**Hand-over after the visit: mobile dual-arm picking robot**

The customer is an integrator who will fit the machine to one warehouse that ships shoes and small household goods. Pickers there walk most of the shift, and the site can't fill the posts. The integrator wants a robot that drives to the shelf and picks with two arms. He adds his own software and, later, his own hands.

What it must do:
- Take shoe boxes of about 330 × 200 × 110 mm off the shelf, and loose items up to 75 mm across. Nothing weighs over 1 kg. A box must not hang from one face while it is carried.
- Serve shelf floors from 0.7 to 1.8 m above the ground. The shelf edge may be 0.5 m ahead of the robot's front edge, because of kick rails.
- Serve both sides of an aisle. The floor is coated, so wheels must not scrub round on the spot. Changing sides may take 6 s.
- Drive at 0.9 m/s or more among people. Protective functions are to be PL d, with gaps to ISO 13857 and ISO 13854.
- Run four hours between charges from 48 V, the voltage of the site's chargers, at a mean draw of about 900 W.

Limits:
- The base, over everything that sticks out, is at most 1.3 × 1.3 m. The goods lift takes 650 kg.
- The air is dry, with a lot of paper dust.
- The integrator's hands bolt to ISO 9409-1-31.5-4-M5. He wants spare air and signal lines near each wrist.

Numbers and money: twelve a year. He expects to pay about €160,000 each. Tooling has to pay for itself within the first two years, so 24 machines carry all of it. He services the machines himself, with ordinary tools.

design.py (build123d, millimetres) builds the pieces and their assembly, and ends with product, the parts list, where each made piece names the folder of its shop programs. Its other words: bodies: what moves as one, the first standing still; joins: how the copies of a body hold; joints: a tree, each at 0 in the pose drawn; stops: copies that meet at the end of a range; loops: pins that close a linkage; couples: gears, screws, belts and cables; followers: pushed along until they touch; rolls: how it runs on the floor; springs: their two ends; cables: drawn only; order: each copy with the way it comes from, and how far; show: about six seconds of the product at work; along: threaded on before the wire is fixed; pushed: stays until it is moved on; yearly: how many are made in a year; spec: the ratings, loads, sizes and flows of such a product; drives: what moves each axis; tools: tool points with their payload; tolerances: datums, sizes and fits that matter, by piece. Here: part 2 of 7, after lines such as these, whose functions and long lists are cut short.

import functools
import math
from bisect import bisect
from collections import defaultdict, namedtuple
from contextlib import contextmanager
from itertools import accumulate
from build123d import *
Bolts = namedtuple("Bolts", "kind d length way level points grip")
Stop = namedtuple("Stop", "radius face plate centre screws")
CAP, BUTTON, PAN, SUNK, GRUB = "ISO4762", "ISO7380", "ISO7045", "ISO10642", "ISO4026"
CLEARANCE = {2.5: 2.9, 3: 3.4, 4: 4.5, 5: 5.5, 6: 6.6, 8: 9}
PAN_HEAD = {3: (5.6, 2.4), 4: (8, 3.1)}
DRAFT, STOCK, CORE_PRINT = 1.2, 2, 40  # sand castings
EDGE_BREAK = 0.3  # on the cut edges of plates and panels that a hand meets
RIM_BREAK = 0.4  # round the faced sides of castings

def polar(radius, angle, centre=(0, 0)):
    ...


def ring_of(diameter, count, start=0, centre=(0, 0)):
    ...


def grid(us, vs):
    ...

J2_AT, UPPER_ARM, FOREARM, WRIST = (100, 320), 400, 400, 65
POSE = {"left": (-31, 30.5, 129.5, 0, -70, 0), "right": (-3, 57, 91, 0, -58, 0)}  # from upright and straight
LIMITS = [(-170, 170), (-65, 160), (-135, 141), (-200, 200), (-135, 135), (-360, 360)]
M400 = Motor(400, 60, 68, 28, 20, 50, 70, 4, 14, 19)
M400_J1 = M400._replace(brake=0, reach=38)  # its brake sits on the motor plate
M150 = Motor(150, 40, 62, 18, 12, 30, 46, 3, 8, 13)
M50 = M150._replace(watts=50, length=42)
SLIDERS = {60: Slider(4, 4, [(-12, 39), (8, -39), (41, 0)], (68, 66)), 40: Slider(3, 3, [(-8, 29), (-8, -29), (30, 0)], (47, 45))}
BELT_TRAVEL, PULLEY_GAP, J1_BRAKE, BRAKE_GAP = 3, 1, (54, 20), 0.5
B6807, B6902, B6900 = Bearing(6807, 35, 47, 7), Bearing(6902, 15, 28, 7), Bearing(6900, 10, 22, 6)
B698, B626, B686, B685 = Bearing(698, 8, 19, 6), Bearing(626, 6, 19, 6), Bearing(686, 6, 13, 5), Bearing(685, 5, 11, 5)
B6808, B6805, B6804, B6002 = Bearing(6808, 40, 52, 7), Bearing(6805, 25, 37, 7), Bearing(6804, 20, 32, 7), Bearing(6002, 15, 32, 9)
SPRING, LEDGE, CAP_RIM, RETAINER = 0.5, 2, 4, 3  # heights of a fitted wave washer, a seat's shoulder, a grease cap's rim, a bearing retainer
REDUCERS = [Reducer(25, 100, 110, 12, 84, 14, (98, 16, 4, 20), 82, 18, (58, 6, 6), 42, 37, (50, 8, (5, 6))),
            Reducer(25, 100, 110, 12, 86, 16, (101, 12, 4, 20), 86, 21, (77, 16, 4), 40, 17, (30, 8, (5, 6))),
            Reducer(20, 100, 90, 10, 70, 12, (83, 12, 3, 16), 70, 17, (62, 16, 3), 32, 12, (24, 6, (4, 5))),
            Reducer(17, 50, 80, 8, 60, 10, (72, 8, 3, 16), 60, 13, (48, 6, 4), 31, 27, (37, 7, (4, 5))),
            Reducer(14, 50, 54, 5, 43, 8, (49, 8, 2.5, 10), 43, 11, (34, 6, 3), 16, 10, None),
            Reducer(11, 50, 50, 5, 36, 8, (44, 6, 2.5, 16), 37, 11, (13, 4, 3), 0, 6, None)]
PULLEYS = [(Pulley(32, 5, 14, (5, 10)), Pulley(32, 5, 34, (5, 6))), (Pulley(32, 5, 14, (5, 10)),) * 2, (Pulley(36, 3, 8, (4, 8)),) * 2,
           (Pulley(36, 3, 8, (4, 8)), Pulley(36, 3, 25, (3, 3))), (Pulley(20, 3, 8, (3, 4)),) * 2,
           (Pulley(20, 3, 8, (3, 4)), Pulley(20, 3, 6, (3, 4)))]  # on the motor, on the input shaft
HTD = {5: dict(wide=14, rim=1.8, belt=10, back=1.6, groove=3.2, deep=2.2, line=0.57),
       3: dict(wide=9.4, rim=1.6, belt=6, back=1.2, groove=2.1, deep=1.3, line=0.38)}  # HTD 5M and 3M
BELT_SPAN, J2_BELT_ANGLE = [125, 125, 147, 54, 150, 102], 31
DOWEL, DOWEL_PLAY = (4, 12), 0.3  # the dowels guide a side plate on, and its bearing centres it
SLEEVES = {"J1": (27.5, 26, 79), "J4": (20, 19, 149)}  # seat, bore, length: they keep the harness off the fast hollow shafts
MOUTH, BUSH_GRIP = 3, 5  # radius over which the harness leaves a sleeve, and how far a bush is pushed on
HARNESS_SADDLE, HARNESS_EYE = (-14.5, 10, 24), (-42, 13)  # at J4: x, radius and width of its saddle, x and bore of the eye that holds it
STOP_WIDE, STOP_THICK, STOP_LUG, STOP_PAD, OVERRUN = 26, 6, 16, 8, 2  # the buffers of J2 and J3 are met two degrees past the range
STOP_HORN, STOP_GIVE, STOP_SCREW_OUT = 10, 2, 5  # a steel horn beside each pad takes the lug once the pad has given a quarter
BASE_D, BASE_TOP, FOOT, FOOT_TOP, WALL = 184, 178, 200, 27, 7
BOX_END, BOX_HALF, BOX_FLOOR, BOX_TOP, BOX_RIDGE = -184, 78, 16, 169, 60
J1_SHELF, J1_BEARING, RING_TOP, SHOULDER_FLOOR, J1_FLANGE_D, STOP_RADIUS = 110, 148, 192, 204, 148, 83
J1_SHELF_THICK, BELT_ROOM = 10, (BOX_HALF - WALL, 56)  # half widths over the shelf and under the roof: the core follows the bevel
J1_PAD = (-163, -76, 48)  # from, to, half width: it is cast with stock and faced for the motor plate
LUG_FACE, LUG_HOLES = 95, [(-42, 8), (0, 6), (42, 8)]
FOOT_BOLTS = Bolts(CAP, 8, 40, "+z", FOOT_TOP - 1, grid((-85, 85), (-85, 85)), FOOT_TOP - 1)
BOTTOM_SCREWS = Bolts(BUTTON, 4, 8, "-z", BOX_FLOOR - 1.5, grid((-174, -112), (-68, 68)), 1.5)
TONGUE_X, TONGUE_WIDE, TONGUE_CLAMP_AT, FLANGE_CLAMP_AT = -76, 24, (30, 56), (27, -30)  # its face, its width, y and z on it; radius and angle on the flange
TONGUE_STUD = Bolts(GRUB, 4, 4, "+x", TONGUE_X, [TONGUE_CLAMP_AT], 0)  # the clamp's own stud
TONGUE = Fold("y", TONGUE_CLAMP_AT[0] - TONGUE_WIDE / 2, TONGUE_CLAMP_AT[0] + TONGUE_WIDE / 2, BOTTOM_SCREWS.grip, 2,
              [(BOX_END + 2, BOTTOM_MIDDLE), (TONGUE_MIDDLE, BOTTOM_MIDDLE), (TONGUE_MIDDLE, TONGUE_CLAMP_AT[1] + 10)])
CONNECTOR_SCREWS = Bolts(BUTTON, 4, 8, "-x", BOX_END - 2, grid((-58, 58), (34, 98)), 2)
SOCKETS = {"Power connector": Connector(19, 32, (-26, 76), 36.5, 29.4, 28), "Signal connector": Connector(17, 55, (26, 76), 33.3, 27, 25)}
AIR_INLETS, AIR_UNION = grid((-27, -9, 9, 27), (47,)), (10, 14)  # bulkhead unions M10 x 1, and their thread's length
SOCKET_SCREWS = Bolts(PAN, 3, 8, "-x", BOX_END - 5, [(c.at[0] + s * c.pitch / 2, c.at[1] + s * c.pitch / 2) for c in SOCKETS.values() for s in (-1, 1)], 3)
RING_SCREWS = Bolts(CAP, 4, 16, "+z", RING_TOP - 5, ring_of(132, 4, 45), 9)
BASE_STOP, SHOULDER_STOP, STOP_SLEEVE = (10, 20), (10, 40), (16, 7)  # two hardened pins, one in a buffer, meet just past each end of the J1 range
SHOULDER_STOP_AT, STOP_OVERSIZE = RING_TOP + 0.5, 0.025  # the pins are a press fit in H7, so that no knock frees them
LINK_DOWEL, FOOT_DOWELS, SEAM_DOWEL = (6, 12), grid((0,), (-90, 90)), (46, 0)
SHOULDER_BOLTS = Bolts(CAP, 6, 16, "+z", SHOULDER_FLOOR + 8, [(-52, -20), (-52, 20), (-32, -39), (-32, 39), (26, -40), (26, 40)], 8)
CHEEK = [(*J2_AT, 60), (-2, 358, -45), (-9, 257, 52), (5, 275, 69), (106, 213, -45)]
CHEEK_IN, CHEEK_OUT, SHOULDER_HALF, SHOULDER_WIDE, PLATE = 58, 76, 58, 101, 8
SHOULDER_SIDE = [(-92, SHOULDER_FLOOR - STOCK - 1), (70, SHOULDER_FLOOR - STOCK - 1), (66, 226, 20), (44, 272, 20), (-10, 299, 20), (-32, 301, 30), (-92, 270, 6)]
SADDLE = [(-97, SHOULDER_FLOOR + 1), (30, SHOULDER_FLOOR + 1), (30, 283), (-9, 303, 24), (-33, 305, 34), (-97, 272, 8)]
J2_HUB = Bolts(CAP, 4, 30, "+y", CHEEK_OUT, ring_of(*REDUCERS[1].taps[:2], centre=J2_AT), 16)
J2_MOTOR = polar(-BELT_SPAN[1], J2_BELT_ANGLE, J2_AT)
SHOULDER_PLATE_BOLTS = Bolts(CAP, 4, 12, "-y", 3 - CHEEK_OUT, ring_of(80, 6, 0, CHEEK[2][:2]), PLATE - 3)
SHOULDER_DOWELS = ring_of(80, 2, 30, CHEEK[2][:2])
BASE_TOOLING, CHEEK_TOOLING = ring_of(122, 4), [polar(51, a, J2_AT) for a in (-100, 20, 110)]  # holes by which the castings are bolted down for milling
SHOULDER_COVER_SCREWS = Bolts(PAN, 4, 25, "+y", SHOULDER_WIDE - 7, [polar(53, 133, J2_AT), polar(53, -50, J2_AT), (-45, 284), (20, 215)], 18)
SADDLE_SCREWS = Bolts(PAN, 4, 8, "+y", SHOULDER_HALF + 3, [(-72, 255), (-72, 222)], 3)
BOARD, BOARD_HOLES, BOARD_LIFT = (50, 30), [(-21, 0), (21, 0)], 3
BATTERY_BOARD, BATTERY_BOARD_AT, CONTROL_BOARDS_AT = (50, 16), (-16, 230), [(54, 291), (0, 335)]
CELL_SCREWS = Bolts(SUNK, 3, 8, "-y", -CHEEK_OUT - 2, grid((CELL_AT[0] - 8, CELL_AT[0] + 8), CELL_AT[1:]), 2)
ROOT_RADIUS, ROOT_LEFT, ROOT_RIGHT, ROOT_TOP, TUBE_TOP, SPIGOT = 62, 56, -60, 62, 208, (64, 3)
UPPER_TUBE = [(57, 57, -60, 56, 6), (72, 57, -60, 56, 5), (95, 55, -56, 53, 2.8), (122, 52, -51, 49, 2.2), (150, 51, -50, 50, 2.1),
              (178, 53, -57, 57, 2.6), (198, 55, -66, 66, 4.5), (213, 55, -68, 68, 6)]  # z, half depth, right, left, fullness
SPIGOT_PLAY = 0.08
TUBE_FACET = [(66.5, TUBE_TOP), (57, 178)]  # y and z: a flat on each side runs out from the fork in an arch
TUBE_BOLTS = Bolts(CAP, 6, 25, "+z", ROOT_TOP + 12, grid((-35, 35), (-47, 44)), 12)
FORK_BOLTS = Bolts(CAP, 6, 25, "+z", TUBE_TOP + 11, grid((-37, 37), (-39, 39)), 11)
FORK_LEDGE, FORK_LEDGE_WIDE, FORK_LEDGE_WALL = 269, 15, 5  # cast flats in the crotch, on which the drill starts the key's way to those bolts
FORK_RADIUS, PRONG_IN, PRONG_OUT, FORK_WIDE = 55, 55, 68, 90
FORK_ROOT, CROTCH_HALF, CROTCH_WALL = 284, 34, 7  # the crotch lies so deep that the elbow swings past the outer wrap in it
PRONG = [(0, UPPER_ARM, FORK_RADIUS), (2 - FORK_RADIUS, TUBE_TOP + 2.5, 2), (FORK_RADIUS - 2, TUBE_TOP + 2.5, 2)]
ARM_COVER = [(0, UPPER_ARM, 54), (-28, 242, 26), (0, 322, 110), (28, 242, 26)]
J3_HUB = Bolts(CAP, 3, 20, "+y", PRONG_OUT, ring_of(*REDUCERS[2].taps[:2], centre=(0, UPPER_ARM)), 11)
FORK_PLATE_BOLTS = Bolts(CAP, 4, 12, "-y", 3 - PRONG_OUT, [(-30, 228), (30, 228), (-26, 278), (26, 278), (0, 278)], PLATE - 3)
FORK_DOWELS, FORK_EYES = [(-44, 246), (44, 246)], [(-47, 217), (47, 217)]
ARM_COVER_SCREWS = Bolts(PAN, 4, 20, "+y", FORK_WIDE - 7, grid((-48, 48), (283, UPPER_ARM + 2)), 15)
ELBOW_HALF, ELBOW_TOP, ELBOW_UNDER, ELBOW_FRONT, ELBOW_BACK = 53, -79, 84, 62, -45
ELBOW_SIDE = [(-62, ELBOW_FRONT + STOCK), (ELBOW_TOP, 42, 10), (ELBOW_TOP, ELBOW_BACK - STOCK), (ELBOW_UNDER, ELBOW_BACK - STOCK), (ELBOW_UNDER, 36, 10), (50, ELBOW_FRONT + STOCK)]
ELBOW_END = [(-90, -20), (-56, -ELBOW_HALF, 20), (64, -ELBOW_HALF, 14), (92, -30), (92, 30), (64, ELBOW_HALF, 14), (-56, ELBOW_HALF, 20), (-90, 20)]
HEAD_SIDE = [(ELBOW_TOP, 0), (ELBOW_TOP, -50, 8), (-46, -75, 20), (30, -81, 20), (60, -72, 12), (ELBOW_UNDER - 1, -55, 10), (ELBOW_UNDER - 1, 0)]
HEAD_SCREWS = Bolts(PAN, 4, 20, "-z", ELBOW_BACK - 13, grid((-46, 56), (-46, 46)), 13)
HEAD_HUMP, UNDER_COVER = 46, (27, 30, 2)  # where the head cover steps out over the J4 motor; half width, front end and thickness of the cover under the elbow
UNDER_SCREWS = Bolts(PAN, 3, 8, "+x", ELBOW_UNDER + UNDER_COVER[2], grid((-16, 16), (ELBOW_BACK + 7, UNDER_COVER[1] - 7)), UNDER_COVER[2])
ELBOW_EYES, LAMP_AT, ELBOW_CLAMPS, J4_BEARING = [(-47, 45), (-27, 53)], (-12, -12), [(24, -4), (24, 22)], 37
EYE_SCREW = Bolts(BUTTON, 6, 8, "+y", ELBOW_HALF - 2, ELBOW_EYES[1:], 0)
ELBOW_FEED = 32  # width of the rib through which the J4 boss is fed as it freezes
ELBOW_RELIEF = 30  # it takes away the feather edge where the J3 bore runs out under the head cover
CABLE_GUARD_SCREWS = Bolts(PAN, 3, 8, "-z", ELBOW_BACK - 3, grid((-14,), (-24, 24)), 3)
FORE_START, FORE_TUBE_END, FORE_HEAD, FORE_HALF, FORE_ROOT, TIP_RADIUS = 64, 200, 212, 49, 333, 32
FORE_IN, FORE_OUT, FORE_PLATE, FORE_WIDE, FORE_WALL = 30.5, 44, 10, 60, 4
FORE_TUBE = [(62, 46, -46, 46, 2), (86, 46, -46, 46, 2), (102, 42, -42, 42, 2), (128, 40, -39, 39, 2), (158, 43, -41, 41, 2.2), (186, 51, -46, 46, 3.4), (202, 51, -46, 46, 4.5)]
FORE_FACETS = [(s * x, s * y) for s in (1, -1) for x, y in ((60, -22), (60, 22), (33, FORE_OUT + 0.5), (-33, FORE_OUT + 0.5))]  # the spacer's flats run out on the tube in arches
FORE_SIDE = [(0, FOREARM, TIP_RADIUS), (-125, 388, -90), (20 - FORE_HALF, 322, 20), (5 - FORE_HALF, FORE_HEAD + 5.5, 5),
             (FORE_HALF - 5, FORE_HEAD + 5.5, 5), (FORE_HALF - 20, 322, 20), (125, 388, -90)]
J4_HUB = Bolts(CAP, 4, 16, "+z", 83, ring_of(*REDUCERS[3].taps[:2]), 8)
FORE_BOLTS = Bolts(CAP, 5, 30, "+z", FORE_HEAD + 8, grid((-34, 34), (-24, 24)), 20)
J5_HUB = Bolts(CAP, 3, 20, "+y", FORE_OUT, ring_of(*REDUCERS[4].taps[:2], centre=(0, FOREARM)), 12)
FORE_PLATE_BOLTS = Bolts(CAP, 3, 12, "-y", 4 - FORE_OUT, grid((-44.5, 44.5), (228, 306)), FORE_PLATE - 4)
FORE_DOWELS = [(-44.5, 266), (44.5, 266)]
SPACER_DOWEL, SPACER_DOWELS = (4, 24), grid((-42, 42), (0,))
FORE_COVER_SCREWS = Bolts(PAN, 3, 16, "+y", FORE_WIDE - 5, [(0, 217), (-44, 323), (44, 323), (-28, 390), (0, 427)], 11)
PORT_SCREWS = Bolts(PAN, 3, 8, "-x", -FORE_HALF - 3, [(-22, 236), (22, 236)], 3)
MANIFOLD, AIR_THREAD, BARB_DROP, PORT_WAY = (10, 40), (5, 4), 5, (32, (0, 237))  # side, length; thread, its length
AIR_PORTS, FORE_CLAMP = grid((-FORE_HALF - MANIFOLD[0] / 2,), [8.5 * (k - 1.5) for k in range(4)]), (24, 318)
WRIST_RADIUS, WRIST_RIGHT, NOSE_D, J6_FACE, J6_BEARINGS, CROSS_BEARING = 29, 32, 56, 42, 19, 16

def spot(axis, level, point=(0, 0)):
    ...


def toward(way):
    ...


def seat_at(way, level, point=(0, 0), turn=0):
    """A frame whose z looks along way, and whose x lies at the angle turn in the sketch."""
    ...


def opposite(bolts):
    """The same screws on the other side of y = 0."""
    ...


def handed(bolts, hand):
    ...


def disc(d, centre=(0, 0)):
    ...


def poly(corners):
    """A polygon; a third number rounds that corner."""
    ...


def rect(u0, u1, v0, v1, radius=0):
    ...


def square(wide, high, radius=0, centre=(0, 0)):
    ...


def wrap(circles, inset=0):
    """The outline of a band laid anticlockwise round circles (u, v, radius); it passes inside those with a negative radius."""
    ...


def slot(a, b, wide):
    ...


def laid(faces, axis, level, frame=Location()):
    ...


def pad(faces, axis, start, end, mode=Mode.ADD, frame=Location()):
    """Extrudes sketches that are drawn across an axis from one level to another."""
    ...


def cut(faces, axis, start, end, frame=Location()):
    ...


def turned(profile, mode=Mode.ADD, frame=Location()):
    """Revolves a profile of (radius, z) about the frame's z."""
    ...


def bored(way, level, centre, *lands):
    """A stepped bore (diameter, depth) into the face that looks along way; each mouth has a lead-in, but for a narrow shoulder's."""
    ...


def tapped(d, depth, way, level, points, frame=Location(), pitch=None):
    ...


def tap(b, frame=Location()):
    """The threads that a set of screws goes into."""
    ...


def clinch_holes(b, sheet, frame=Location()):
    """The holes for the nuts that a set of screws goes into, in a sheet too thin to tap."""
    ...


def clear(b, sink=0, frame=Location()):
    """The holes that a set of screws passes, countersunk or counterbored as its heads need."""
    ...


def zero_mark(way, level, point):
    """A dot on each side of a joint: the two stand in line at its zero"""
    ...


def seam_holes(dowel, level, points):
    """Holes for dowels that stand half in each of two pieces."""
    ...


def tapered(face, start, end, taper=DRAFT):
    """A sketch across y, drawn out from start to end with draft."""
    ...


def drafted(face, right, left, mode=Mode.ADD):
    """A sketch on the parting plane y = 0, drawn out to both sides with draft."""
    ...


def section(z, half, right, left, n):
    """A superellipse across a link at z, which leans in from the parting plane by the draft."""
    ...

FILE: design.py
def sculpted(rows, count=14):
    """Lofts a link through sections at even steps, on curves that pass through the rows without overshoot."""
    rates = [[(v - u) / (b[0] - a[0]) for u, v in zip(a, b)] for a, b in zip(rows, rows[1:])]
    slopes = [rates[0], *([2 * p * q / (p + q) if p * q > 0 else 0 for p, q in zip(a, b)] for a, b in zip(rates, rates[1:])), rates[-1]]
    sections = []
    for i in range(count):
        z = rows[0][0] + (rows[-1][0] - rows[0][0]) * i / (count - 1)
        k = min(bisect([r[0] for r in rows], z) - 1, len(rows) - 2)
        h = rows[k + 1][0] - rows[k][0]
        t = (z - rows[k][0]) / h
        sections.append(section(*((1 + 2 * t) * (1 - t) ** 2 * a + t * (1 - t) ** 2 * h * p + t * t * (3 - 2 * t) * b + t * t * (t - 1) * h * q
                                  for a, b, p, q in zip(rows[k], rows[k + 1], slopes[k], slopes[k + 1]))))
    loft(sections)


def folded(f):
    """Sheet that is bent along its middle line, with one inner radius."""
    points, sides = [Vector(*p) for p in f.line], []
    ways = [(b - a).normalized() for a, b in zip(points, points[1:])]
    left = [Vector(-w.Y, w.X) for w in ways]
    for shift in (f.thick / 2, -f.thick / 2):
        start = points[0] + left[0] * shift
        for k, corner in enumerate(points[1:-1]):
            hand, middle = math.copysign(1, ways[k].cross(ways[k + 1]).Z), f.radius + f.thick / 2
            centre = corner - ways[k] * middle * math.tan(math.radians(ways[k].get_angle(ways[k + 1])) / 2) + left[k] * hand * middle
            a, b, c = (centre + n * (shift - hand * middle) for n in (left[k], (left[k] + left[k + 1]).normalized(), left[k + 1]))
            sides, start = sides + [Edge.make_line(start, a), Edge.make_three_point_arc(a, b, c)], c
        sides.append(Edge.make_line(start, points[-1] + left[-1] * shift))
    ends = [Edge.make_line(points[k] + left[k] * f.thick / 2, points[k] - left[k] * f.thick / 2) for k in (0, -1)]
    pad(Face(Wire(sides + ends)), f.axis, f.start, f.end)


def break_edges(sheet, thick, size, welded=()):
    """Chamfers a sheet's outline and the cut-outs that it has so far, on both sides, but for the cut faces that are welded.
    With no size it stays as the laser leaves it."""
    across = lambda edge: math.isclose(edge.length, thick, abs_tol=1e-4)
    cuts = [face for face in sheet.faces() if any(map(across, face.edges())) and face not in welded]
    if size:
        chamfer([edge for face in cuts for edge in face.edges() if not across(edge)], size)


def outermost(part, way):
    return part.faces().filter_by(GeomType.PLANE).sort_by(Axis((0, 0, 0), toward(way)))[-1]


def break_rims(part, *ways):
    """Chamfers the outlines of a casting's faced sides that look along these ways, where the skin meets them about square."""
    rims = set()
    for way in ways:
        outline = set(outermost(part, way).outer_wire().edges())
        rims |= {edge for face in part.faces() for edge in face.edges() if edge in outline and face.normal_at(edge @ 0.5).dot(Vector(toward(way))) < 0.3}
    chamfer(ShapeList(rims).sort_by(lambda edge: tuple(edge @ 0.5)), RIM_BREAK)


def break_mouths(part, *ways):
    """Countersinks the plain mouths of the screw holes in the outer faces that look along these ways."""
    plain = {edge for face in part.faces().filter_by(GeomType.CYLINDER) for edge in face.edges()}
    chamfer([edge for way in ways for edge in outermost(part, way).edges() if edge in plain and edge.is_closed and edge.radius < 5], EDGE_BREAK)


# ---- Drives of the arm: where each reducer and motor sits in the link that carries it
REDUCER_AT = [seat_at("+z", BASE_TOP, turn=180), seat_at("+y", J2_HUB.level - J2_HUB.grip - REDUCERS[1].height),
              seat_at("+y", J3_HUB.level - J3_HUB.grip - REDUCERS[2].height), seat_at("+z", ELBOW_FRONT),
              seat_at("+y", J5_HUB.level - J5_HUB.grip - REDUCERS[4].height), seat_at("+z", J6_FACE)]
MOTORS = [M400_J1, M400, M150, M50, M50, M50]
MOTOR_AT = [seat_at("+z", J1_SHELF - SLIDERS[60].thick, (-BELT_SPAN[0], 0)), seat_at("+y", CHEEK_OUT, J2_MOTOR, J2_BELT_ANGLE),
            seat_at("+y", PRONG_OUT, (0, UPPER_ARM - BELT_SPAN[2]), 90), seat_at("-z", ELBOW_BACK, (BELT_SPAN[3], 0), 180),
            seat_at("+y", FORE_OUT, (0, FOREARM - BELT_SPAN[4]), 90), seat_at("-y", -FORE_OUT, (0, FOREARM - BELT_SPAN[5]), 90)]
LEAD_SIDES = [0, 45, 180, 270, 90, 90]  # where the leads leave each motor
CLAMP_EYE, SHOULDER_CLAMP = 13, seat_at("+z", SHOULDER_FLOOR, (-150, -38))
TONGUE_CLAMP = seat_at("+x", TONGUE_X, TONGUE_CLAMP_AT, -90)
FLANGE_CLAMP = seat_at("+z", SHOULDER_FLOOR, polar(*FLANGE_CLAMP_AT), FLANGE_CLAMP_AT[1])
FORK_CLAMP = seat_at("+x", FORK_RADIUS - 1, (-46, 236), 90)  # beside the folded forearm
FORE_GUIDES = {side: seat_at("-x", -FORE_HALF, FORE_CLAMP, turn) for side, turn in zip(POSE, (90, 135))}
TAIL_SCREWS = Bolts(SUNK, 3, 10, "-z", SHOULDER_FLOOR - 4, grid((-82,), (-43, -33)), 4)
J2_FACE, J3_FACE, J5_FACE = (REDUCER_AT[k].position.Y for k in (1, 2, 4))
BRAKE_SCREWS = Bolts(CAP, 3, 8, "+z", SLIDERS[60].thick + 4.5, ring_of(58, 2, 60), 4.5)


def ring_bolts(k):
    r = REDUCERS[k]
    grip = r.flange + (6 if k == 5 else 0)
    return Bolts(CAP, r.ring[2], r.ring[3], "+z", grip, ring_of(*r.ring[:2]), grip)


def slider_bolts(k):
    s = SLIDERS[MOTORS[k].frame]
    if k == 0:
        return Bolts(CAP, s.screw, 20, "-z", -0.8, s.feet, s.thick + 0.8)
    return Bolts(CAP, s.screw, 16 if k == 1 else 8, "+z", s.thick, s.feet, s.thick)


def motor_bolts(m):
    thick = SLIDERS[m.frame].thick
    return Bolts(SUNK, m.screw, 12 if m.frame == 60 else 8, "+z", thick, ring_of(m.circle, 4, 45), thick)


HARD_STOPS = {1: Stop(45, ROOT_RIGHT, PLATE - CHEEK_OUT, J2_AT, (-30, 0, 30)), 2: Stop(41, -ELBOW_HALF, PLATE - PRONG_OUT, (0, UPPER_ARM), (-9, 9))}


def stop_lug(k):
    """J2 and J3: a lug on the link meets a urethane pad at either end of a steel block on the side plate."""
    s = HARD_STOPS[k]
    add(tapered(square(STOP_LUG, STOP_WIDE, 2, (0, s.radius)), s.face + 1, s.plate + 1))


def stop_ends(k):
    """For each end of the range: the side of the lug that leads, and the link's frame as it meets the pad."""
    return [(hand, Pos(spot("y", 0, HARD_STOPS[k].centre)) * Rot(0, limit + hand * OVERRUN, 0)) for hand, limit in zip((-1, 1), LIMITS[k])]


def stop_screws(k):
    s = HARD_STOPS[k]
    return Bolts(SUNK, 5, 12, "+y", s.plate + STOP_THICK, [polar(s.radius + STOP_SCREW_OUT, turn - 90 - sum(LIMITS[k]) / 2, s.centre) for turn in s.screws], STOP_THICK)


def pulley_start(k):
    """From the motor's face to its pulley."""
    return SLIDERS[MOTORS[k].frame].thick + (PULLEY_GAP if k else J1_BRAKE[1] + BRAKE_GAP)


def pulley_end(k):
    return pulley_start(k) + HTD[PULLEYS[k][0].pitch]["wide"]


J1_SET_SCREWS = MOTOR_AT[0].position.Z + pulley_end(0) - (HTD[5]["wide"] + HTD[5]["rim"]) / 2
ACCESS_PLUGS = [Bolts(GRUB, 8, 8, way, level, [(0, J1_SET_SCREWS)], 0) for way, level in (("-x", BOX_END), ("-y", -BASE_D / 2))]  # a key reaches the J1 pulley through their holes


def tip_radius(p):
    return round(p.teeth * p.pitch / math.tau - HTD[p.pitch]["line"], 2)


def motor_window(k, deep):
    """The core that leaves a wall open for a motor."""
    wide, high = SLIDERS[MOTORS[k].frame].window
    add(MOTOR_AT[k] * Pos(0, 0, -deep) * Solid.extrude_taper(square(wide + 1, high + 1, 8), (0, 0, deep + CORE_PRINT), DRAFT))


def round_window(d, centre, start, face):
    add(tapered(disc(d, centre), start, face + math.copysign(CORE_PRINT, face)))


def chamber(face, right, left, radius=5):
    with BuildPart() as room:
        pad(face, "y", right, left)
        fillet([edge for k in (0, -1) for edge in room.faces().sort_by(Axis.Y)[k].edges()], radius)
    return room.part


def as_cast(casting):
    outer, cores = casting
    add(outer)
    add(cores, mode=Mode.SUBTRACT)


# ---- Arm castings. Each *_casting gives the outer body with its machining stock, and the cores.
@functools.cache
def base_casting():
    with BuildPart() as outer:
        drafted(rect(BOX_END - STOCK - 1.5, -40, BOX_FLOOR - STOCK - 1.5, BOX_TOP + 1, 8), -BOX_HALF, BOX_HALF)
        pad(poly([(-90, 0), (90, 0), (90, 95), (BOX_RIDGE - 4, BOX_TOP + 10), (4 - BOX_RIDGE, BOX_TOP + 10), (-90, 95)]), "x", -200, 0, Mode.INTERSECT)
        pad(disc(BASE_D), "z", 0, BASE_TOP + 10)
        drafted(rect(-FOOT / 2 - 1, FOOT / 2 + 1, -10, FOOT_TOP + 2, 3), -FOOT / 2, FOOT / 2)
        drafted(poly([(-53, 151, 4), (53, 151, 4), (53, 170, 4), (10, 170, 2), (10, 176, 2), (-10, 176, 2), (-10, 170, 2), (-53, 170, 4)]), -LUG_FACE, LUG_FACE)
        drafted(rect(-250, 150, -STOCK - 2, BASE_TOP + STOCK + 2), -FOOT, FOOT, Mode.INTERSECT)
    with BuildPart() as belt_room:
        flank = list(zip(BELT_ROOM, (J1_SHELF + J1_SHELF_THICK, BOX_TOP - WALL)))
        pad(poly([(s * y, z, 5) for s in (1, -1) for y, z in flank[::s]]), "x", BOX_END + 9, -45)
        fillet([edge for k in (0, -1) for edge in belt_room.faces().sort_by(Axis.X)[k].edges()], 3)
    with BuildPart() as cores:
        inner = BASE_D / 2 - WALL
        turned([(0, 10), (inner - 4, 10), (inner, 30), (inner, 140), (inner - 14, 152), (inner - 14, BASE_TOP - 13, 4), (52, BASE_TOP - 13), (44, BASE_TOP - 22), (32, BASE_TOP - 22),
                (29, J1_BEARING - 2), (16.5, J1_BEARING - 2), (16.5, BASE_TOP - 12), (39, BASE_TOP - 12), (39, BASE_TOP + CORE_PRINT), (0, BASE_TOP + CORE_PRINT)])
        pad(disc(150), "z", -CORE_PRINT, 12)
        add(chamber(rect(BOX_END + 9, -45, BOX_FLOOR + 10, J1_SHELF + STOCK, 7), WALL - BOX_HALF, BOX_HALF - WALL))
        cut(rect(*J1_PAD[:2], -J1_PAD[2], J1_PAD[2], 6), "z", J1_SHELF - STOCK - 0.5, J1_SHELF + J1_SHELF_THICK)
        add(belt_room.part)
        pad(square(*SLIDERS[60].window, 8, (-BELT_SPAN[0], 0)), "z", J1_SHELF - 4, J1_SHELF + 16)
        drafted(rect(-167, -50, -CORE_PRINT, BOX_FLOOR + 16), -56, 56)
        drafted(rect(BOX_END - CORE_PRINT, BOX_END + 16, 37, 97), -50, 50)
    return outer.part, cores.part


def make_base():
    with BuildPart() as part:
        as_cast(base_casting())
        cut(square(500, 300), "z", BASE_TOP, BASE_TOP + 10)
        cut(square(500, 300), "z", -10, 0)
        cut(rect(-250, -FOOT / 2 - 1.5, -150, 150), "z", 0, BOX_FLOOR)
        cut(square(300, 500), "x", BOX_END - 10, BOX_END)
        cut(rect(J1_PAD[0] - 1, J1_PAD[1] + 1, -J1_PAD[2] - 1, J1_PAD[2] + 1), "z", J1_SHELF - 5, J1_SHELF)
        for hand, way in ((1, "+y"), (-1, "-y")):
            for x, d in LUG_HOLES:
                tapped(d, 9, way, hand * LUG_FACE, [(x, 161)])
        r = REDUCERS[0]
        bored("+z", BASE_TOP, (0, 0), (r.spigot, r.depth + 0.5), (r.collar[0] + 3, 23), (B6807.seat, BASE_TOP - J1_BEARING), (B6807.od - 4, 34))
        tap(ring_bolts(0), REDUCER_AT[0])
        tap(slider_bolts(0), MOTOR_AT[0])
        for screws in (RING_SCREWS, BOTTOM_SCREWS, CONNECTOR_SCREWS, *ACCESS_PLUGS):
            tap(screws)
        clear(FOOT_BOLTS, 4)
        seam_holes(LINK_DOWEL, 0, FOOT_DOWELS)
        cut([disc(CLEARANCE[6], p) for p in BASE_TOOLING], "z", BASE_TOP - 15, BASE_TOP)
    return part.part


@functools.cache
def shoulder_casting():
    with BuildPart() as outer:
        drafted(poly(SHOULDER_SIDE), -SHOULDER_HALF, SHOULDER_HALF)
        add(tapered(wrap(CHEEK), CHEEK_IN, CHEEK_OUT + STOCK))
        add(tapered(disc(92, CHEEK[2][:2]), 2 - SHOULDER_HALF, PLATE - CHEEK_OUT - STOCK))
    with BuildPart() as cores:
        drafted(rect(-70, 185, 215, 405, 30), 2 - SHOULDER_HALF, CHEEK_IN)
        drafted(poly(SHOULDER_SIDE), -SHOULDER_HALF, SHOULDER_HALF, Mode.SUBTRACT)
        add(chamber(poly([(-74, SHOULDER_FLOOR + 8, 7), (61, SHOULDER_FLOOR + 8, 7), (40, 265, 12), (25, 272, 6), (22, 312, 7), (-62, 312, 7), (-74, 268, 7)]), -50, 50))
        motor_window(1, 35)
        round_window(50, CHEEK[2][:2], -40, -CHEEK_OUT)
    return outer.part, cores.part


def make_shoulder():
    with BuildPart() as part:
        as_cast(shoulder_casting())
        cut(square(400, 200), "z", SHOULDER_FLOOR - 5, SHOULDER_FLOOR)
        cut(square(900, 900), "y", CHEEK_OUT, CHEEK_OUT + 5)
        cut(square(900, 900), "y", -CHEEK_OUT, PLATE - CHEEK_OUT)
        bored("-y", CHEEK_IN, J2_AT, (REDUCERS[1].hub, 2), (B6902.seat, CHEEK_OUT - LEDGE - CHEEK_IN), (24, CHEEK_OUT - CHEEK_IN))
        bored("-z", SHOULDER_FLOOR, (0, 0), (72, 9))
        clear(J2_HUB)
        clear(SHOULDER_BOLTS, 90)
        tap(slider_bolts(1), MOTOR_AT[1])
        for screws in (SHOULDER_COVER_SCREWS, SHOULDER_PLATE_BOLTS, SADDLE_SCREWS, opposite(SADDLE_SCREWS), TAIL_SCREWS):
            tap(screws)
        cut(disc(SHOULDER_STOP[0], (-STOP_RADIUS, 0)), "z", SHOULDER_FLOOR, SHOULDER_STOP_AT + SHOULDER_STOP[1])
        zero_mark("+x", J2_AT[0] + CHEEK[0][2], (CHEEK_IN + 5, J2_AT[1]))
        dowel_holes(SHOULDER_DOWELS, PLATE - CHEEK_OUT)
        cut([disc(CLEARANCE[5], p) for p in CHEEK_TOOLING], "y", CHEEK_IN, CHEEK_OUT)
    return part.part


def dowel_holes(points, face, play=0):
    cut([disc(DOWEL[0] + play, p) for p in points], "y", face - FORE_PLATE, face + DOWEL[1] / 2 + 1)

def cap_seat(k):
    return REDUCER_AT[k].position.Y - REDUCERS[k].depth - CAP_RIM


def cap_boss(k):
    """In a link's core: the ring of metal round a reducer's spigot, with a shoulder for its grease cap."""
    cut(disc(REDUCERS[k].spigot + 8), "y", cap_seat(k) - LEDGE, 60)
    add(tapered(disc(REDUCERS[k].spigot - 6), 15, REDUCER_AT[k].position.Y + 4))


@functools.cache
def arm_root_casting():
    with BuildPart() as outer:
        drafted(wrap([(0, 0, ROOT_RADIUS), (54, ROOT_TOP, 3), (-54, ROOT_TOP, 3)]), ROOT_RIGHT, ROOT_LEFT)
        stop_lug(1)
    with BuildPart() as cores:
        add(chamber(wrap([(0, -2, ROOT_RADIUS - WALL - 3), (32, 30, 14), (-32, 30, 14)]), ROOT_RIGHT + 10, 22))
        pad(disc(54), "z", 30, ROOT_TOP + CORE_PRINT)
        cap_boss(1)
        round_window(REDUCERS[1].od - 2 * STOCK, (0, 0), J2_FACE + STOCK, ROOT_LEFT)
        round_window(44, (0, 0), -40, ROOT_RIGHT)
    return outer.part, cores.part


def make_arm_root():
    with BuildPart() as part:
        as_cast(arm_root_casting())
        cut(square(200, 200), "z", ROOT_TOP, ROOT_TOP + 5)
        break_rims(part, "+z")
        bored("+z", ROOT_TOP, (0, 0), (SPIGOT[0], SPIGOT[1] + 0.5))
        bored("+y", ROOT_LEFT, (0, 0), (REDUCERS[1].od + 1, ROOT_LEFT - J2_FACE), (REDUCERS[1].spigot, ROOT_LEFT - cap_seat(1)))
        bored("-y", ROOT_RIGHT, (0, 0), (B6808.tight_seat, B6808.width), (48, 11))
        tap(ring_bolts(1), REDUCER_AT[1])
        tap(TUBE_BOLTS)
        seam_holes(LINK_DOWEL, ROOT_TOP, [SEAM_DOWEL])
        zero_mark("+x", ROOT_RADIUS - 1, (ROOT_LEFT - 5, 0))
    return part.part


@functools.cache
def arm_tube_casting():
    with BuildPart() as outer:
        sculpted(UPPER_TUBE)
        drafted(rect(-80, 80, ROOT_TOP - 4.8, TUBE_TOP + 4.8), -80, 80, Mode.INTERSECT)
        (y1, z1), (y0, z0) = TUBE_FACET
        cut([poly([(s * (2 * y0 - y1), 2 * z0 - z1), (s * (2 * y1 - y0), 2 * z1 - z0), (s * 90, z0)]) & rect(-99, 99, z0 - 6, 250) for s in (-1, 1)], "x", -80, 80)
        for x, y in TUBE_BOLTS.points:  # scallops over the bolt heads, open to the side
            hand, z = math.copysign(1, y), TUBE_BOLTS.level
            scallop = [(x, y, 6.5), (x + 2 * hand, y + 30 * hand, 9), (x - 2 * hand, y + 30 * hand, 9)]
            cut(wrap(scallop), "z", z, z + 58)
    with BuildPart() as cores:
        turned([(0, ROOT_TOP - CORE_PRINT), (27, ROOT_TOP - CORE_PRINT), (27, 70), (45, 76, 6), (44, 125, 60), (45.5, 160, 60), (47, 196, 6), (27, 200),
                (27, TUBE_TOP + CORE_PRINT), (0, TUBE_TOP + CORE_PRINT)])
    return outer.part, cores.part


def make_arm_tube():
    with BuildPart() as part:
        as_cast(arm_tube_casting())
        r, high = (SPIGOT[0] - SPIGOT_PLAY) / 2, SPIGOT[1]
        for end in (seat_at("-z", ROOT_TOP), seat_at("+z", TUBE_TOP)):
            turned([(100, 0), (r, 0), (r, high), (0, high), (0, 10), (100, 10)], Mode.SUBTRACT, end)
        clear(TUBE_BOLTS)
        tap(FORK_BOLTS)
        for level in (ROOT_TOP, TUBE_TOP):
            seam_holes(LINK_DOWEL, level, [SEAM_DOWEL])
    return part.part


@functools.cache
def arm_fork_casting():
    root = [(-FORK_RADIUS - 1, TUBE_TOP - 3), (FORK_RADIUS + 1, TUBE_TOP - 3), (FORK_RADIUS + 1, 256, 12), (CROTCH_HALF, FORK_ROOT, 12), (-CROTCH_HALF, FORK_ROOT, 12), (-FORK_RADIUS - 1, 256, 12)]
    with BuildPart() as outer:
        drafted(wrap([(0, UPPER_ARM, FORK_RADIUS + 1), (2 - FORK_RADIUS, TUBE_TOP, 3), (FORK_RADIUS - 2, TUBE_TOP, 3)]), PLATE - PRONG_OUT - STOCK, PRONG_OUT + STOCK)
    ledges = lambda wide: [slot((x, y), (2 * x, y), wide) for x, y in FORK_BOLTS.points]
    with BuildPart() as cores:
        add(chamber(poly([(-47, TUBE_TOP + 11, 6), (47, TUBE_TOP + 11, 6), (47, 254, 8), (29, FORK_ROOT - CROTCH_WALL, 8), (-29, FORK_ROOT - CROTCH_WALL, 8), (-47, 254, 8)]), -48, 58, 3))
        cut(ledges(FORK_LEDGE_WIDE + 2 * FORK_LEDGE_WALL), "z", FORK_LEDGE - FORK_LEDGE_WALL, FORK_ROOT)
        drafted(poly([(-80, 256), (*root[5][:2], 6), root[4], root[3], (*root[2][:2], 6), (80, 256), (80, 480), (-80, 480)]), -PRONG_OUT, PRONG_IN)
        pad(ledges(FORK_LEDGE_WIDE), "z", FORK_LEDGE, FORK_ROOT + FORK_LEDGE_WALL)
        pad(disc(54), "z", TUBE_TOP - CORE_PRINT, TUBE_TOP + 20)
        motor_window(2, 20)
        round_window(40, (0, 250), -40, -PRONG_OUT)
    return outer.part, cores.part


def make_arm_fork():
    with BuildPart() as part:
        as_cast(arm_fork_casting())
        cut(square(200, 200), "z", TUBE_TOP - 5, TUBE_TOP)
        cut(square(200, 1000), "y", PRONG_OUT, PRONG_OUT + 5)
        cut(square(200, 1000), "y", -PRONG_OUT, PLATE - PRONG_OUT)
        break_rims(part, "-z", "+y", "-y")
        bored("-z", TUBE_TOP, (0, 0), (SPIGOT[0], SPIGOT[1] + 0.5))
        bored("-y", PRONG_IN, (0, UPPER_ARM), (REDUCERS[2].hub, 2), (B6900.seat, PRONG_OUT - LEDGE - PRONG_IN), (18, PRONG_OUT - PRONG_IN))
        clear(J3_HUB)
        clear(FORK_BOLTS, 90)
        tap(slider_bolts(2), MOTOR_AT[2])
        tap(ARM_COVER_SCREWS)
        tap(FORK_PLATE_BOLTS)
        tapped(8, 10, "+y", PRONG_OUT, FORK_EYES)
        cut(disc(9.5), "z", 0, 3, FORK_CLAMP)
        tapped(4, 4.5, "+z", 0, [(0, 0)], FORK_CLAMP)
        seam_holes(LINK_DOWEL, TUBE_TOP, [SEAM_DOWEL])
        zero_mark("+z", UPPER_ARM + FORK_RADIUS - 0.5, (0, PRONG_IN + 5))
        dowel_holes(FORK_DOWELS, PLATE - PRONG_OUT)
    return part.part


@functools.cache
def elbow_casting():
    with BuildPart() as outer:
        drafted(poly(ELBOW_SIDE), -60, 60)
        pad(poly(ELBOW_END), "z", -100, 100, Mode.INTERSECT)
        stop_lug(2)
    with BuildPart() as cores:
        pad(poly([(ELBOW_TOP + 8, ELBOW_BACK + 8, 6), (ELBOW_UNDER - 5, ELBOW_BACK + 8, 6), (ELBOW_UNDER - 5, 33, 6), (50, 57, 6), (-60, 57, 6), (ELBOW_TOP + 8, 42, 6)]), "y", -60, 60)
        pad(Face(poly(ELBOW_END).outer_wire().offset_2d(-5)), "z", -100, 100, Mode.INTERSECT)
        cut([disc(REDUCERS[2].od + 9), rect(-22, 22, 0, ELBOW_FRONT)], "y", J3_FACE - 10, 60)
        cut(wrap([(*ELBOW_EYES[0], 7), (-34, 34, 7), (-18, 46, 7), (-18, 60, 7), (-47, 60, 7)]), "y", ELBOW_HALF - 15, 60)
        cut(disc(B6808.od + 10), "y", -60, 10 - ELBOW_HALF)
        cut(disc(REDUCERS[3].od + 2), "z", J4_BEARING + 10, ELBOW_FRONT)
        cut([disc(B6805.od + 13), rect(-ELBOW_FEED / 2, ELBOW_FEED / 2, 0, J3_FACE)], "z", J4_BEARING - 2.5, ELBOW_FRONT)
        cut([disc(B6805.od + 10), *(slot((x, y), (x, 1.3 * y), 12) for x, y in HEAD_SCREWS.points)], "z", ELBOW_BACK, ELBOW_BACK + 10)
        cap_boss(2)
        round_window(REDUCERS[2].spigot - 8, (0, 0), J3_FACE, ELBOW_HALF)
        round_window(44, (0, 0), -35, -ELBOW_HALF)
        wide, high = SLIDERS[40].window
        drafted(rect(BELT_SPAN[3] - wide / 2, BELT_SPAN[3] + wide / 2, ELBOW_BACK - CORE_PRINT, ELBOW_BACK + 16), -high / 2, high / 2)
        pad(disc(36, (HARNESS_EYE[0], 0)), "z", ELBOW_BACK - CORE_PRINT, ELBOW_BACK + 16)
    return outer.part, cores.part


def make_elbow():
    with BuildPart() as part:
        as_cast(elbow_casting())
        cut(square(200, 200), "z", ELBOW_FRONT, ELBOW_FRONT + 5)
        cut(square(200, 200), "z", ELBOW_BACK - 5, ELBOW_BACK)
        break_rims(part, "+z", "-z")
        bored("+y", ELBOW_HALF, (0, 0), (REDUCERS[2].od + 1, ELBOW_HALF - J3_FACE), (REDUCERS[2].spigot, ELBOW_HALF - cap_seat(2)))
        cut(disc(ELBOW_RELIEF, (0, ELBOW_BACK)), "y", J3_FACE, ELBOW_HALF)
        bored("-y", -ELBOW_HALF, (0, 0), (B6808.tight_seat, B6808.width), (48, 11))
        bored("+z", ELBOW_FRONT, (0, 0), (REDUCERS[3].spigot, REDUCERS[3].depth + 0.5), (40, 18), (B6805.seat, ELBOW_FRONT - J4_BEARING), (34, 28.5))
        bored("-z", ELBOW_BACK, (0, 0), (B6805.seat, B6805.width + SPRING), (34, 11))
        tap(ring_bolts(2), REDUCER_AT[2])
        tap(ring_bolts(3), REDUCER_AT[3])
        tap(slider_bolts(3), MOTOR_AT[3])
        tap(HEAD_SCREWS)
        tap(CABLE_GUARD_SCREWS)
        tap(UNDER_SCREWS)
        cut([disc(11.5, p) for p in ELBOW_EYES], "y", EYE_SCREW.level, ELBOW_HALF)
        tap(EYE_SCREW._replace(points=ELBOW_EYES))
        zero_mark("+y", ELBOW_HALF, (0, FORK_RADIUS + 3))
        zero_mark("+z", ELBOW_FRONT, (-51, 0))
        tapped(12, 12, "-x", ELBOW_TOP, [LAMP_AT])
        tapped(4, 5, "-x", ELBOW_TOP, ELBOW_CLAMPS)
    return part.part


@functools.cache
def forearm_tube_casting():
    with BuildPart() as outer:
        sculpted(FORE_TUBE)
        drafted(rect(-80, 80, FORE_START - 1.9, FORE_TUBE_END + 1.9), -60, 60, Mode.INTERSECT)
        pad(poly(FORE_FACETS), "z", 0, FORE_HEAD, Mode.INTERSECT)
    with BuildPart() as cores:
        sculpted([(z, half - FORE_WALL, right + FORE_WALL, left - FORE_WALL, n) for z, half, right, left, n in FORE_TUBE])
        pad(Face(poly(FORE_FACETS).outer_wire().offset_2d(-FORE_WALL)), "z", J4_HUB.level, FORE_TUBE_END - 10, Mode.INTERSECT)
        pad(disc(REDUCERS[3].od - 2), "z", FORE_START - CORE_PRINT, 72)
        pad(disc(66), "z", FORE_TUBE_END - 12, FORE_TUBE_END + CORE_PRINT)
    return outer.part, cores.part


def spacer_holes():
    seam_holes(SPACER_DOWEL, (FORE_TUBE_END + FORE_HEAD) / 2, SPACER_DOWELS)


def make_forearm_tube():
    with BuildPart() as part:
        as_cast(forearm_tube_casting())
        cut(square(200, 200), "z", FORE_START - 5, FORE_START)
        cut(square(200, 200), "z", FORE_TUBE_END, FORE_TUBE_END + 5)
        bored("-z", FORE_START, (0, 0), (REDUCERS[3].od + 3, 9.6), (REDUCERS[3].hub, J4_HUB.level - J4_HUB.grip - FORE_START), (SLEEVES["J4"][0], J4_HUB.level - FORE_START))
        clear(J4_HUB)
        tap(FORE_BOLTS)
        spacer_holes()
        zero_mark("-x", -FORE_TUBE[0][1], (0, FORE_START + 5))
    return part.part


@functools.cache
def forearm_head_casting():
    outline = [(u, v - 3 if v < FORE_HEAD + 10 else v, r) for u, v, r in FORE_SIDE]
    room = poly([(s * x, z, 1.5) for s in (1, -1) for x, z in ((40, FORE_HEAD + 8), (40, 227), (FORE_HALF - 5, 230), (FORE_HALF - 5, 304), (40, 307), (40, FORE_ROOT - 7))[::s]])
    with BuildPart() as outer:
        drafted(wrap(outline, -0.8), FORE_PLATE - FORE_OUT - STOCK, FORE_OUT + STOCK)
    with BuildPart() as cores:
        drafted(rect(-75, 75, FORE_ROOT - 1, 460), -FORE_OUT, FORE_IN)
        pad(room - [slot((x, z), (2 * x, z), 10) for x, z in FORE_PLATE_BOLTS.points + FORE_DOWELS], "y", FORE_PLATE - FORE_OUT - STOCK, FORE_OUT - 5)
        add(tapered(room, FORE_PLATE - FORE_OUT - STOCK, -70))
        motor_window(4, 12)
    return outer.part, cores.part


def make_forearm_head():
    with BuildPart() as part:
        as_cast(forearm_head_casting())
        cut(square(200, 200), "z", FORE_HEAD - 6, FORE_HEAD)
        cut(square(200, 1000), "y", FORE_OUT, FORE_OUT + 5)
        cut(square(200, 1000), "y", -FORE_OUT, FORE_PLATE - FORE_OUT)
        cut(square(200, 1000), "x", -FORE_HALF - 5, -FORE_HALF)
        bored("-z", FORE_HEAD, (0, 0), (56, 9))
        bored("-x", -FORE_HALF, PORT_WAY[1], (PORT_WAY[0], 10))
        bored("-y", FORE_IN, (0, FOREARM), (REDUCERS[4].hub, 1.5), (B698.seat, 1.5 + B698.width), (16, FORE_OUT - FORE_IN))
        spacer_holes()
        zero_mark("+z", FOREARM + TIP_RADIUS, (0, FORE_IN + 4))
        clear(J5_HUB)
        clear(FORE_BOLTS, FORE_ROOT - FORE_HEAD)
        tap(slider_bolts(4), MOTOR_AT[4])
        for screws in (FORE_COVER_SCREWS, FORE_PLATE_BOLTS, PORT_SCREWS):
            tap(screws)
        tapped(4, 5, "-x", -FORE_HALF, [FORE_CLAMP])
        dowel_holes(FORE_DOWELS, FORE_PLATE - FORE_OUT)
    return part.part


@functools.cache
def wrist_casting():
    with BuildPart() as outer:
        drafted(disc(2 * WRIST_RADIUS + 1), -WRIST_RIGHT - STOCK, WRIST_RADIUS + STOCK)
        pad(disc(NOSE_D), "z", 0, J6_FACE + 5)
        drafted(rect(-50, 50, -50, J6_FACE + STOCK), -40, 40, Mode.INTERSECT)
    return outer.part, None


def make_wrist():
    with BuildPart() as part:
        add(wrist_casting()[0])
        pad(rect(-40, 40, -40, J6_FACE), "y", -WRIST_RIGHT, WRIST_RADIUS, Mode.INTERSECT)
        j5, j6, sunk, gear_room = REDUCERS[4], REDUCERS[5], WRIST_RADIUS - J5_FACE, 17.6
        bored("+y", WRIST_RADIUS, (0, 0), (j5.od + 0.5, sunk), (j5.spigot, sunk + j5.depth + 0.5), (B685.seat, sunk - BEARING_AT[4][0] + 0.5))
        bored("-y", -WRIST_RIGHT, (0, 0), (B6804.tight_seat, B6804.width + RETAINER), (B626.seat, WRIST_RIGHT - CROSS_BEARING), (gear_room, WRIST_RIGHT - 3))
        bored("+z", J6_FACE, (0, 0), (j6.spigot, j6.depth + 0.5), (B6804.od, j6.depth + RETAINER), (B626.seat, J6_FACE - J6_BEARINGS), (gear_room, J6_FACE - 4))
        zero_mark("+y", NOSE_D / 2, (0, J6_FACE - 5))
        tap(ring_bolts(4), REDUCER_AT[4])
        tap(ring_bolts(5), REDUCER_AT[5])
    return part.part


# ---- Arm plates
def board_screws(face, centre, turn=0):
    return Bolts(PAN, 3, 10, "-y", -face - BOARD_LIFT - 1.6, [polar(u, turn, centre) for u, _ in BOARD_HOLES], BOARD_LIFT + 1.6)


def make_shoulder_plate():
    with BuildPart() as part:
        pad(wrap(CHEEK), "y", -CHEEK_OUT, PLATE - CHEEK_OUT)
        cut([disc(38, J2_AT), slot((-19, 268), (1, 268), 22)], "y", -CHEEK_OUT, 0)
        clear(SHOULDER_PLATE_BOLTS, 3)
        for screws in (opposite(SHOULDER_COVER_SCREWS), board_screws(CHEEK_OUT, BATTERY_BOARD_AT), board_screws(CHEEK_OUT, CONTROL_BOARDS_AT[0], 120), CELL_SCREWS, stop_screws(1)):
            tap(screws)
        dowel_holes(SHOULDER_DOWELS, PLATE - CHEEK_OUT, DOWEL_PLAY)
    return part.part


def make_arm_plate():
    with BuildPart() as part:
        pad(wrap(PRONG), "y", -PRONG_OUT, PLATE - PRONG_OUT)
        cut([disc(38, (0, UPPER_ARM)), disc(36, (0, 250))], "y", -PRONG_OUT, 0)
        clear(FORK_PLATE_BOLTS, 3)
        tap(opposite(ARM_COVER_SCREWS))
        tap(board_screws(PRONG_OUT, CONTROL_BOARDS_AT[1]))
        tapped(4, PLATE, "-y", -PRONG_OUT, FORK_EYES)
        tap(stop_screws(2))
        dowel_holes(FORK_DOWELS, PLATE - PRONG_OUT, DOWEL_PLAY)
    return part.part


def make_forearm_plate():
    with BuildPart() as part:
        pad(wrap(FORE_SIDE), "y", -FORE_OUT, FORE_PLATE - FORE_OUT)
        cut([disc(22, (0, FOREARM)), rect(-30, 30, 227, 264, 8)], "y", -FORE_OUT, 0)
        cut(square(*SLIDERS[40].window, 6), "z", -FORE_PLATE, 0, MOTOR_AT[5])
        clear(FORE_PLATE_BOLTS, 4)
        tap(opposite(FORE_COVER_SCREWS))
        tap(slider_bolts(5), MOTOR_AT[5])
        dowel_holes(FORE_DOWELS, FORE_PLATE - FORE_OUT, DOWEL_PLAY)
    return part.part


def make_forearm_spacer():
    with BuildPart() as part:
        pad(poly([(s * u, s * v, 3) for s in (1, -1) for u, v in ((FORE_HALF, -30), (FORE_HALF, 30), (32, FORE_OUT), (-32, FORE_OUT))]), "z", FORE_TUBE_END, FORE_HEAD)
        cut(disc(70), "z", FORE_TUBE_END, FORE_HEAD)
        clear(FORE_BOLTS)
        spacer_holes()
    return part.part


def make_stop_block(k):
    s = HARD_STOPS[k]
    with BuildPart() as part:
        pad(disc(2 * s.radius + STOP_WIDE, s.centre) - disc(2 * s.radius - STOP_WIDE, s.centre), "y", s.plate, s.plate + STOP_THICK)
        for hand, frame in stop_ends(k):
            for deep, reach in ((STOP_GIVE, 100), (STOP_PAD, s.radius + STOP_WIDE / 2 - STOP_HORN)):
                cut(rect(*sorted((-100 * hand, hand * (STOP_LUG / 2 + deep))), -100, reach), "y", s.plate, s.face, frame)
        clear(stop_screws(k))
    return part.part


def make_cable_bracket():
    with BuildPart() as part:
        pad(rect(-168, -75, -49, -27, 3), "z", TAIL_SCREWS.level, SHOULDER_FLOOR)
        clear(TAIL_SCREWS)
        tapped(4, TAIL_SCREWS.grip, "+z", 0, [(0, 0)], SHOULDER_CLAMP)
    return part.part


def make_bottom_cover():
    with BuildPart() as part:
        pad(rect(BOX_END + 2, -FOOT / 2 - 4, 3 - BOX_HALF, BOX_HALF - 3, 4), "z", BOTTOM_SCREWS.level, BOX_FLOOR)
        folded(TONGUE)
        clear(BOTTOM_SCREWS)
        clinch_holes(TONGUE_STUD, TONGUE.thick)
    return part.part


def make_connector_plate():
    with BuildPart() as part:
        pad(rect(-66, 66, 26, 106, 4), "x", CONNECTOR_SCREWS.level, BOX_END)
        cut([disc(c.rear + 0.8, c.at) for c in SOCKETS.values()] + [disc(AIR_UNION[0] + 0.3, p) for p in AIR_INLETS], "x", BOX_END - 5, BOX_END)
        clear(CONNECTOR_SCREWS)
        clinch_holes(SOCKET_SCREWS, CONNECTOR_SCREWS.grip)
    return part.part


def make_motor_plate(m):
    s = SLIDERS[m.frame]
    first, second, (nose, _) = s.feet
    corner, edge = m.circle / math.sqrt(8), s.screw + 3
    with BuildPart() as part:
        pad(wrap([(nose + 1.5, 0, edge), (corner, corner, edge + 1), (*first, edge), (-corner, corner, edge + 1),
                  (-corner, -corner, edge + 1), (*second, edge), (corner, -corner, edge + 1)]), "z", 0, s.thick)
        cut([disc(m.pilot + 0.3), *(slot((u - BELT_TRAVEL / 2, v), (u + BELT_TRAVEL / 2, v), CLEARANCE[s.screw]) for u, v in s.feet)], "z", 0, s.thick)
        clear(motor_bolts(m))
        if m.frame == 60:
            tap(BRAKE_SCREWS)
    return part.part


# ---- Arm covers
def open_recesses(b, sink, rims):
    """Recesses for pan heads that run out toward points on a cover's rim, so that no thin lip stands outside them"""
    wide, way = PAN_HEAD[b.d][0] + 1, 1 if b.way[0] == "+" else -1
    cut([slot(p, rim, wide) for p, rim in zip(b.points, rims)], b.way[1], b.level, b.level + way * sink)
    clear(b)


def side_cover(outline, face, top, screws, hand, wall=2, edge=6):
    """A shallow shell with leaning sides and a bevelled crown; its screws lie sunk in the rim."""
    rims = [tuple(wrap(outline).outer_wire().closest_points(p)[0])[:2] for p in screws.points]
    with BuildPart() as part:
        loft([laid(wrap(outline, inset), "y", hand * y)[0] for inset, y in ((0, face), (edge / 6, top - edge), (edge / 2.4, top - edge / 3), (edge, top))], ruled=True)
        loft([laid(wrap(outline, inset), "y", hand * y)[0] for inset, y in ((wall, face), (wall + edge / 6, top - edge - 0.5), (edge + 0.5, top - wall))], ruled=True, mode=Mode.SUBTRACT)
        bosses = [slot(p, rim, PAN_HEAD[screws.d][0] + 5) for p, rim in zip(screws.points, rims)]
        pad([boss & wrap(outline, edge / 6 + 0.4) for boss in bosses], "y", hand * face, hand * (top - edge))
        pad([boss & wrap(outline, edge / 2.4 + 0.5) for boss in bosses], "y", hand * (top - edge), hand * (top - wall + 0.2))
        open_recesses(handed(screws, hand), 10, rims)
    return part.part


def make_shoulder_cover(hand):
    return side_cover(CHEEK, CHEEK_OUT, SHOULDER_WIDE, SHOULDER_COVER_SCREWS, hand)

def make_arm_cover():
    return side_cover(ARM_COVER, PRONG_OUT, FORK_WIDE, ARM_COVER_SCREWS, 1)


def make_forearm_cover(hand):
    with BuildPart() as part:
        add(side_cover(FORE_SIDE, FORE_OUT, FORE_WIDE, FORE_COVER_SCREWS, hand, edge=4))
        add(tapered(rect(-35, 35, 225, 314, 4), hand * FORE_WIDE, hand * (FORE_WIDE + 1.5), 45))
    return part.part


def make_top_cover():
    with BuildPart() as part:
        pad(poly(SADDLE), "y", -SADDLE_SCREWS.level, SADDLE_SCREWS.level)
        chamfer([e for e in part.edges() if abs(e.center().Y) > SHOULDER_HALF and e.center().Z > SHOULDER_FLOOR + 2 and e.center().X < 25], 2.5)
        cut(poly([(-93, 190), (70, 190), (70, 260), (-10, 300, 21), (-32, 302, 31), (-93, 270.5, 6)]), "y", -SHOULDER_HALF, SHOULDER_HALF)
        for hand in (1, -1):
            cut([wrap(CHEEK, -1), rect(-40, 70, 190, 310)], "y", hand * (SHOULDER_HALF - 2.5), hand * 70)
            clear(handed(SADDLE_SCREWS, hand))
    return part.part


def make_head_cover():
    with BuildPart() as skin:
        pad(poly(HEAD_SIDE), "y", -60, 60)
        loft([laid(poly([(x, y * k, *r) for x, y, *r in ELBOW_END]), "z", z)[0] for k, z in ((1, ELBOW_BACK), (0.97, ELBOW_BACK - 16), (0.72, -90))], ruled=True, mode=Mode.INTERSECT)
    with BuildPart() as hump:
        pad(poly(HEAD_SIDE) & rect(HEAD_HUMP, 90, -90, ELBOW_BACK), "y", -60, 60)
        loft([laid(poly([(x, y * k, *r) for x, y, *r in ELBOW_END]), "z", z)[0] for k, z in ((0.98, ELBOW_BACK), (1, ELBOW_BACK - 20), (0.8, -90))], ruled=True, mode=Mode.INTERSECT)
    with BuildPart() as room:
        pad(Face(poly(HEAD_SIDE).outer_wire().offset_2d(-2)), "y", -60, 60)
        loft([laid(poly([(x * 0.97, y * k, *r) for x, y, *r in ELBOW_END]), "z", z)[0] for k, z in ((0.95, ELBOW_BACK + 1), (0.92, ELBOW_BACK - 15), (0.66, -90))], ruled=True, mode=Mode.INTERSECT)
        cut([slot((x, y), (x, 1.3 * y), 13) for x, y in HEAD_SCREWS.points], "z", -90, ELBOW_BACK + 1)
    with BuildPart() as part:
        add([skin.part, hump.part])
        add(room.part, mode=Mode.SUBTRACT)
        cut(disc(REDUCERS[2].od + 1), "y", J3_FACE, 60)
        open_recesses(HEAD_SCREWS, 40, [(x, math.copysign(ELBOW_HALF, y)) for x, y in HEAD_SCREWS.points])
    return part.part


def make_elbow_cover():
    half, front, _ = UNDER_COVER
    with BuildPart() as part:
        pad(rect(-half, half, ELBOW_BACK + 1, front, 4), "x", ELBOW_UNDER - 1, UNDER_SCREWS.level)
        chamfer(part.faces().sort_by(Axis.X)[-1].edges(), 0.8)
        drafted(poly(ELBOW_SIDE), -60, 60, Mode.SUBTRACT)
        clear(UNDER_SCREWS._replace(grip=3))
    return part.part


J4_SLEEVE_AT = J4_HUB.level + BUSH_GRIP
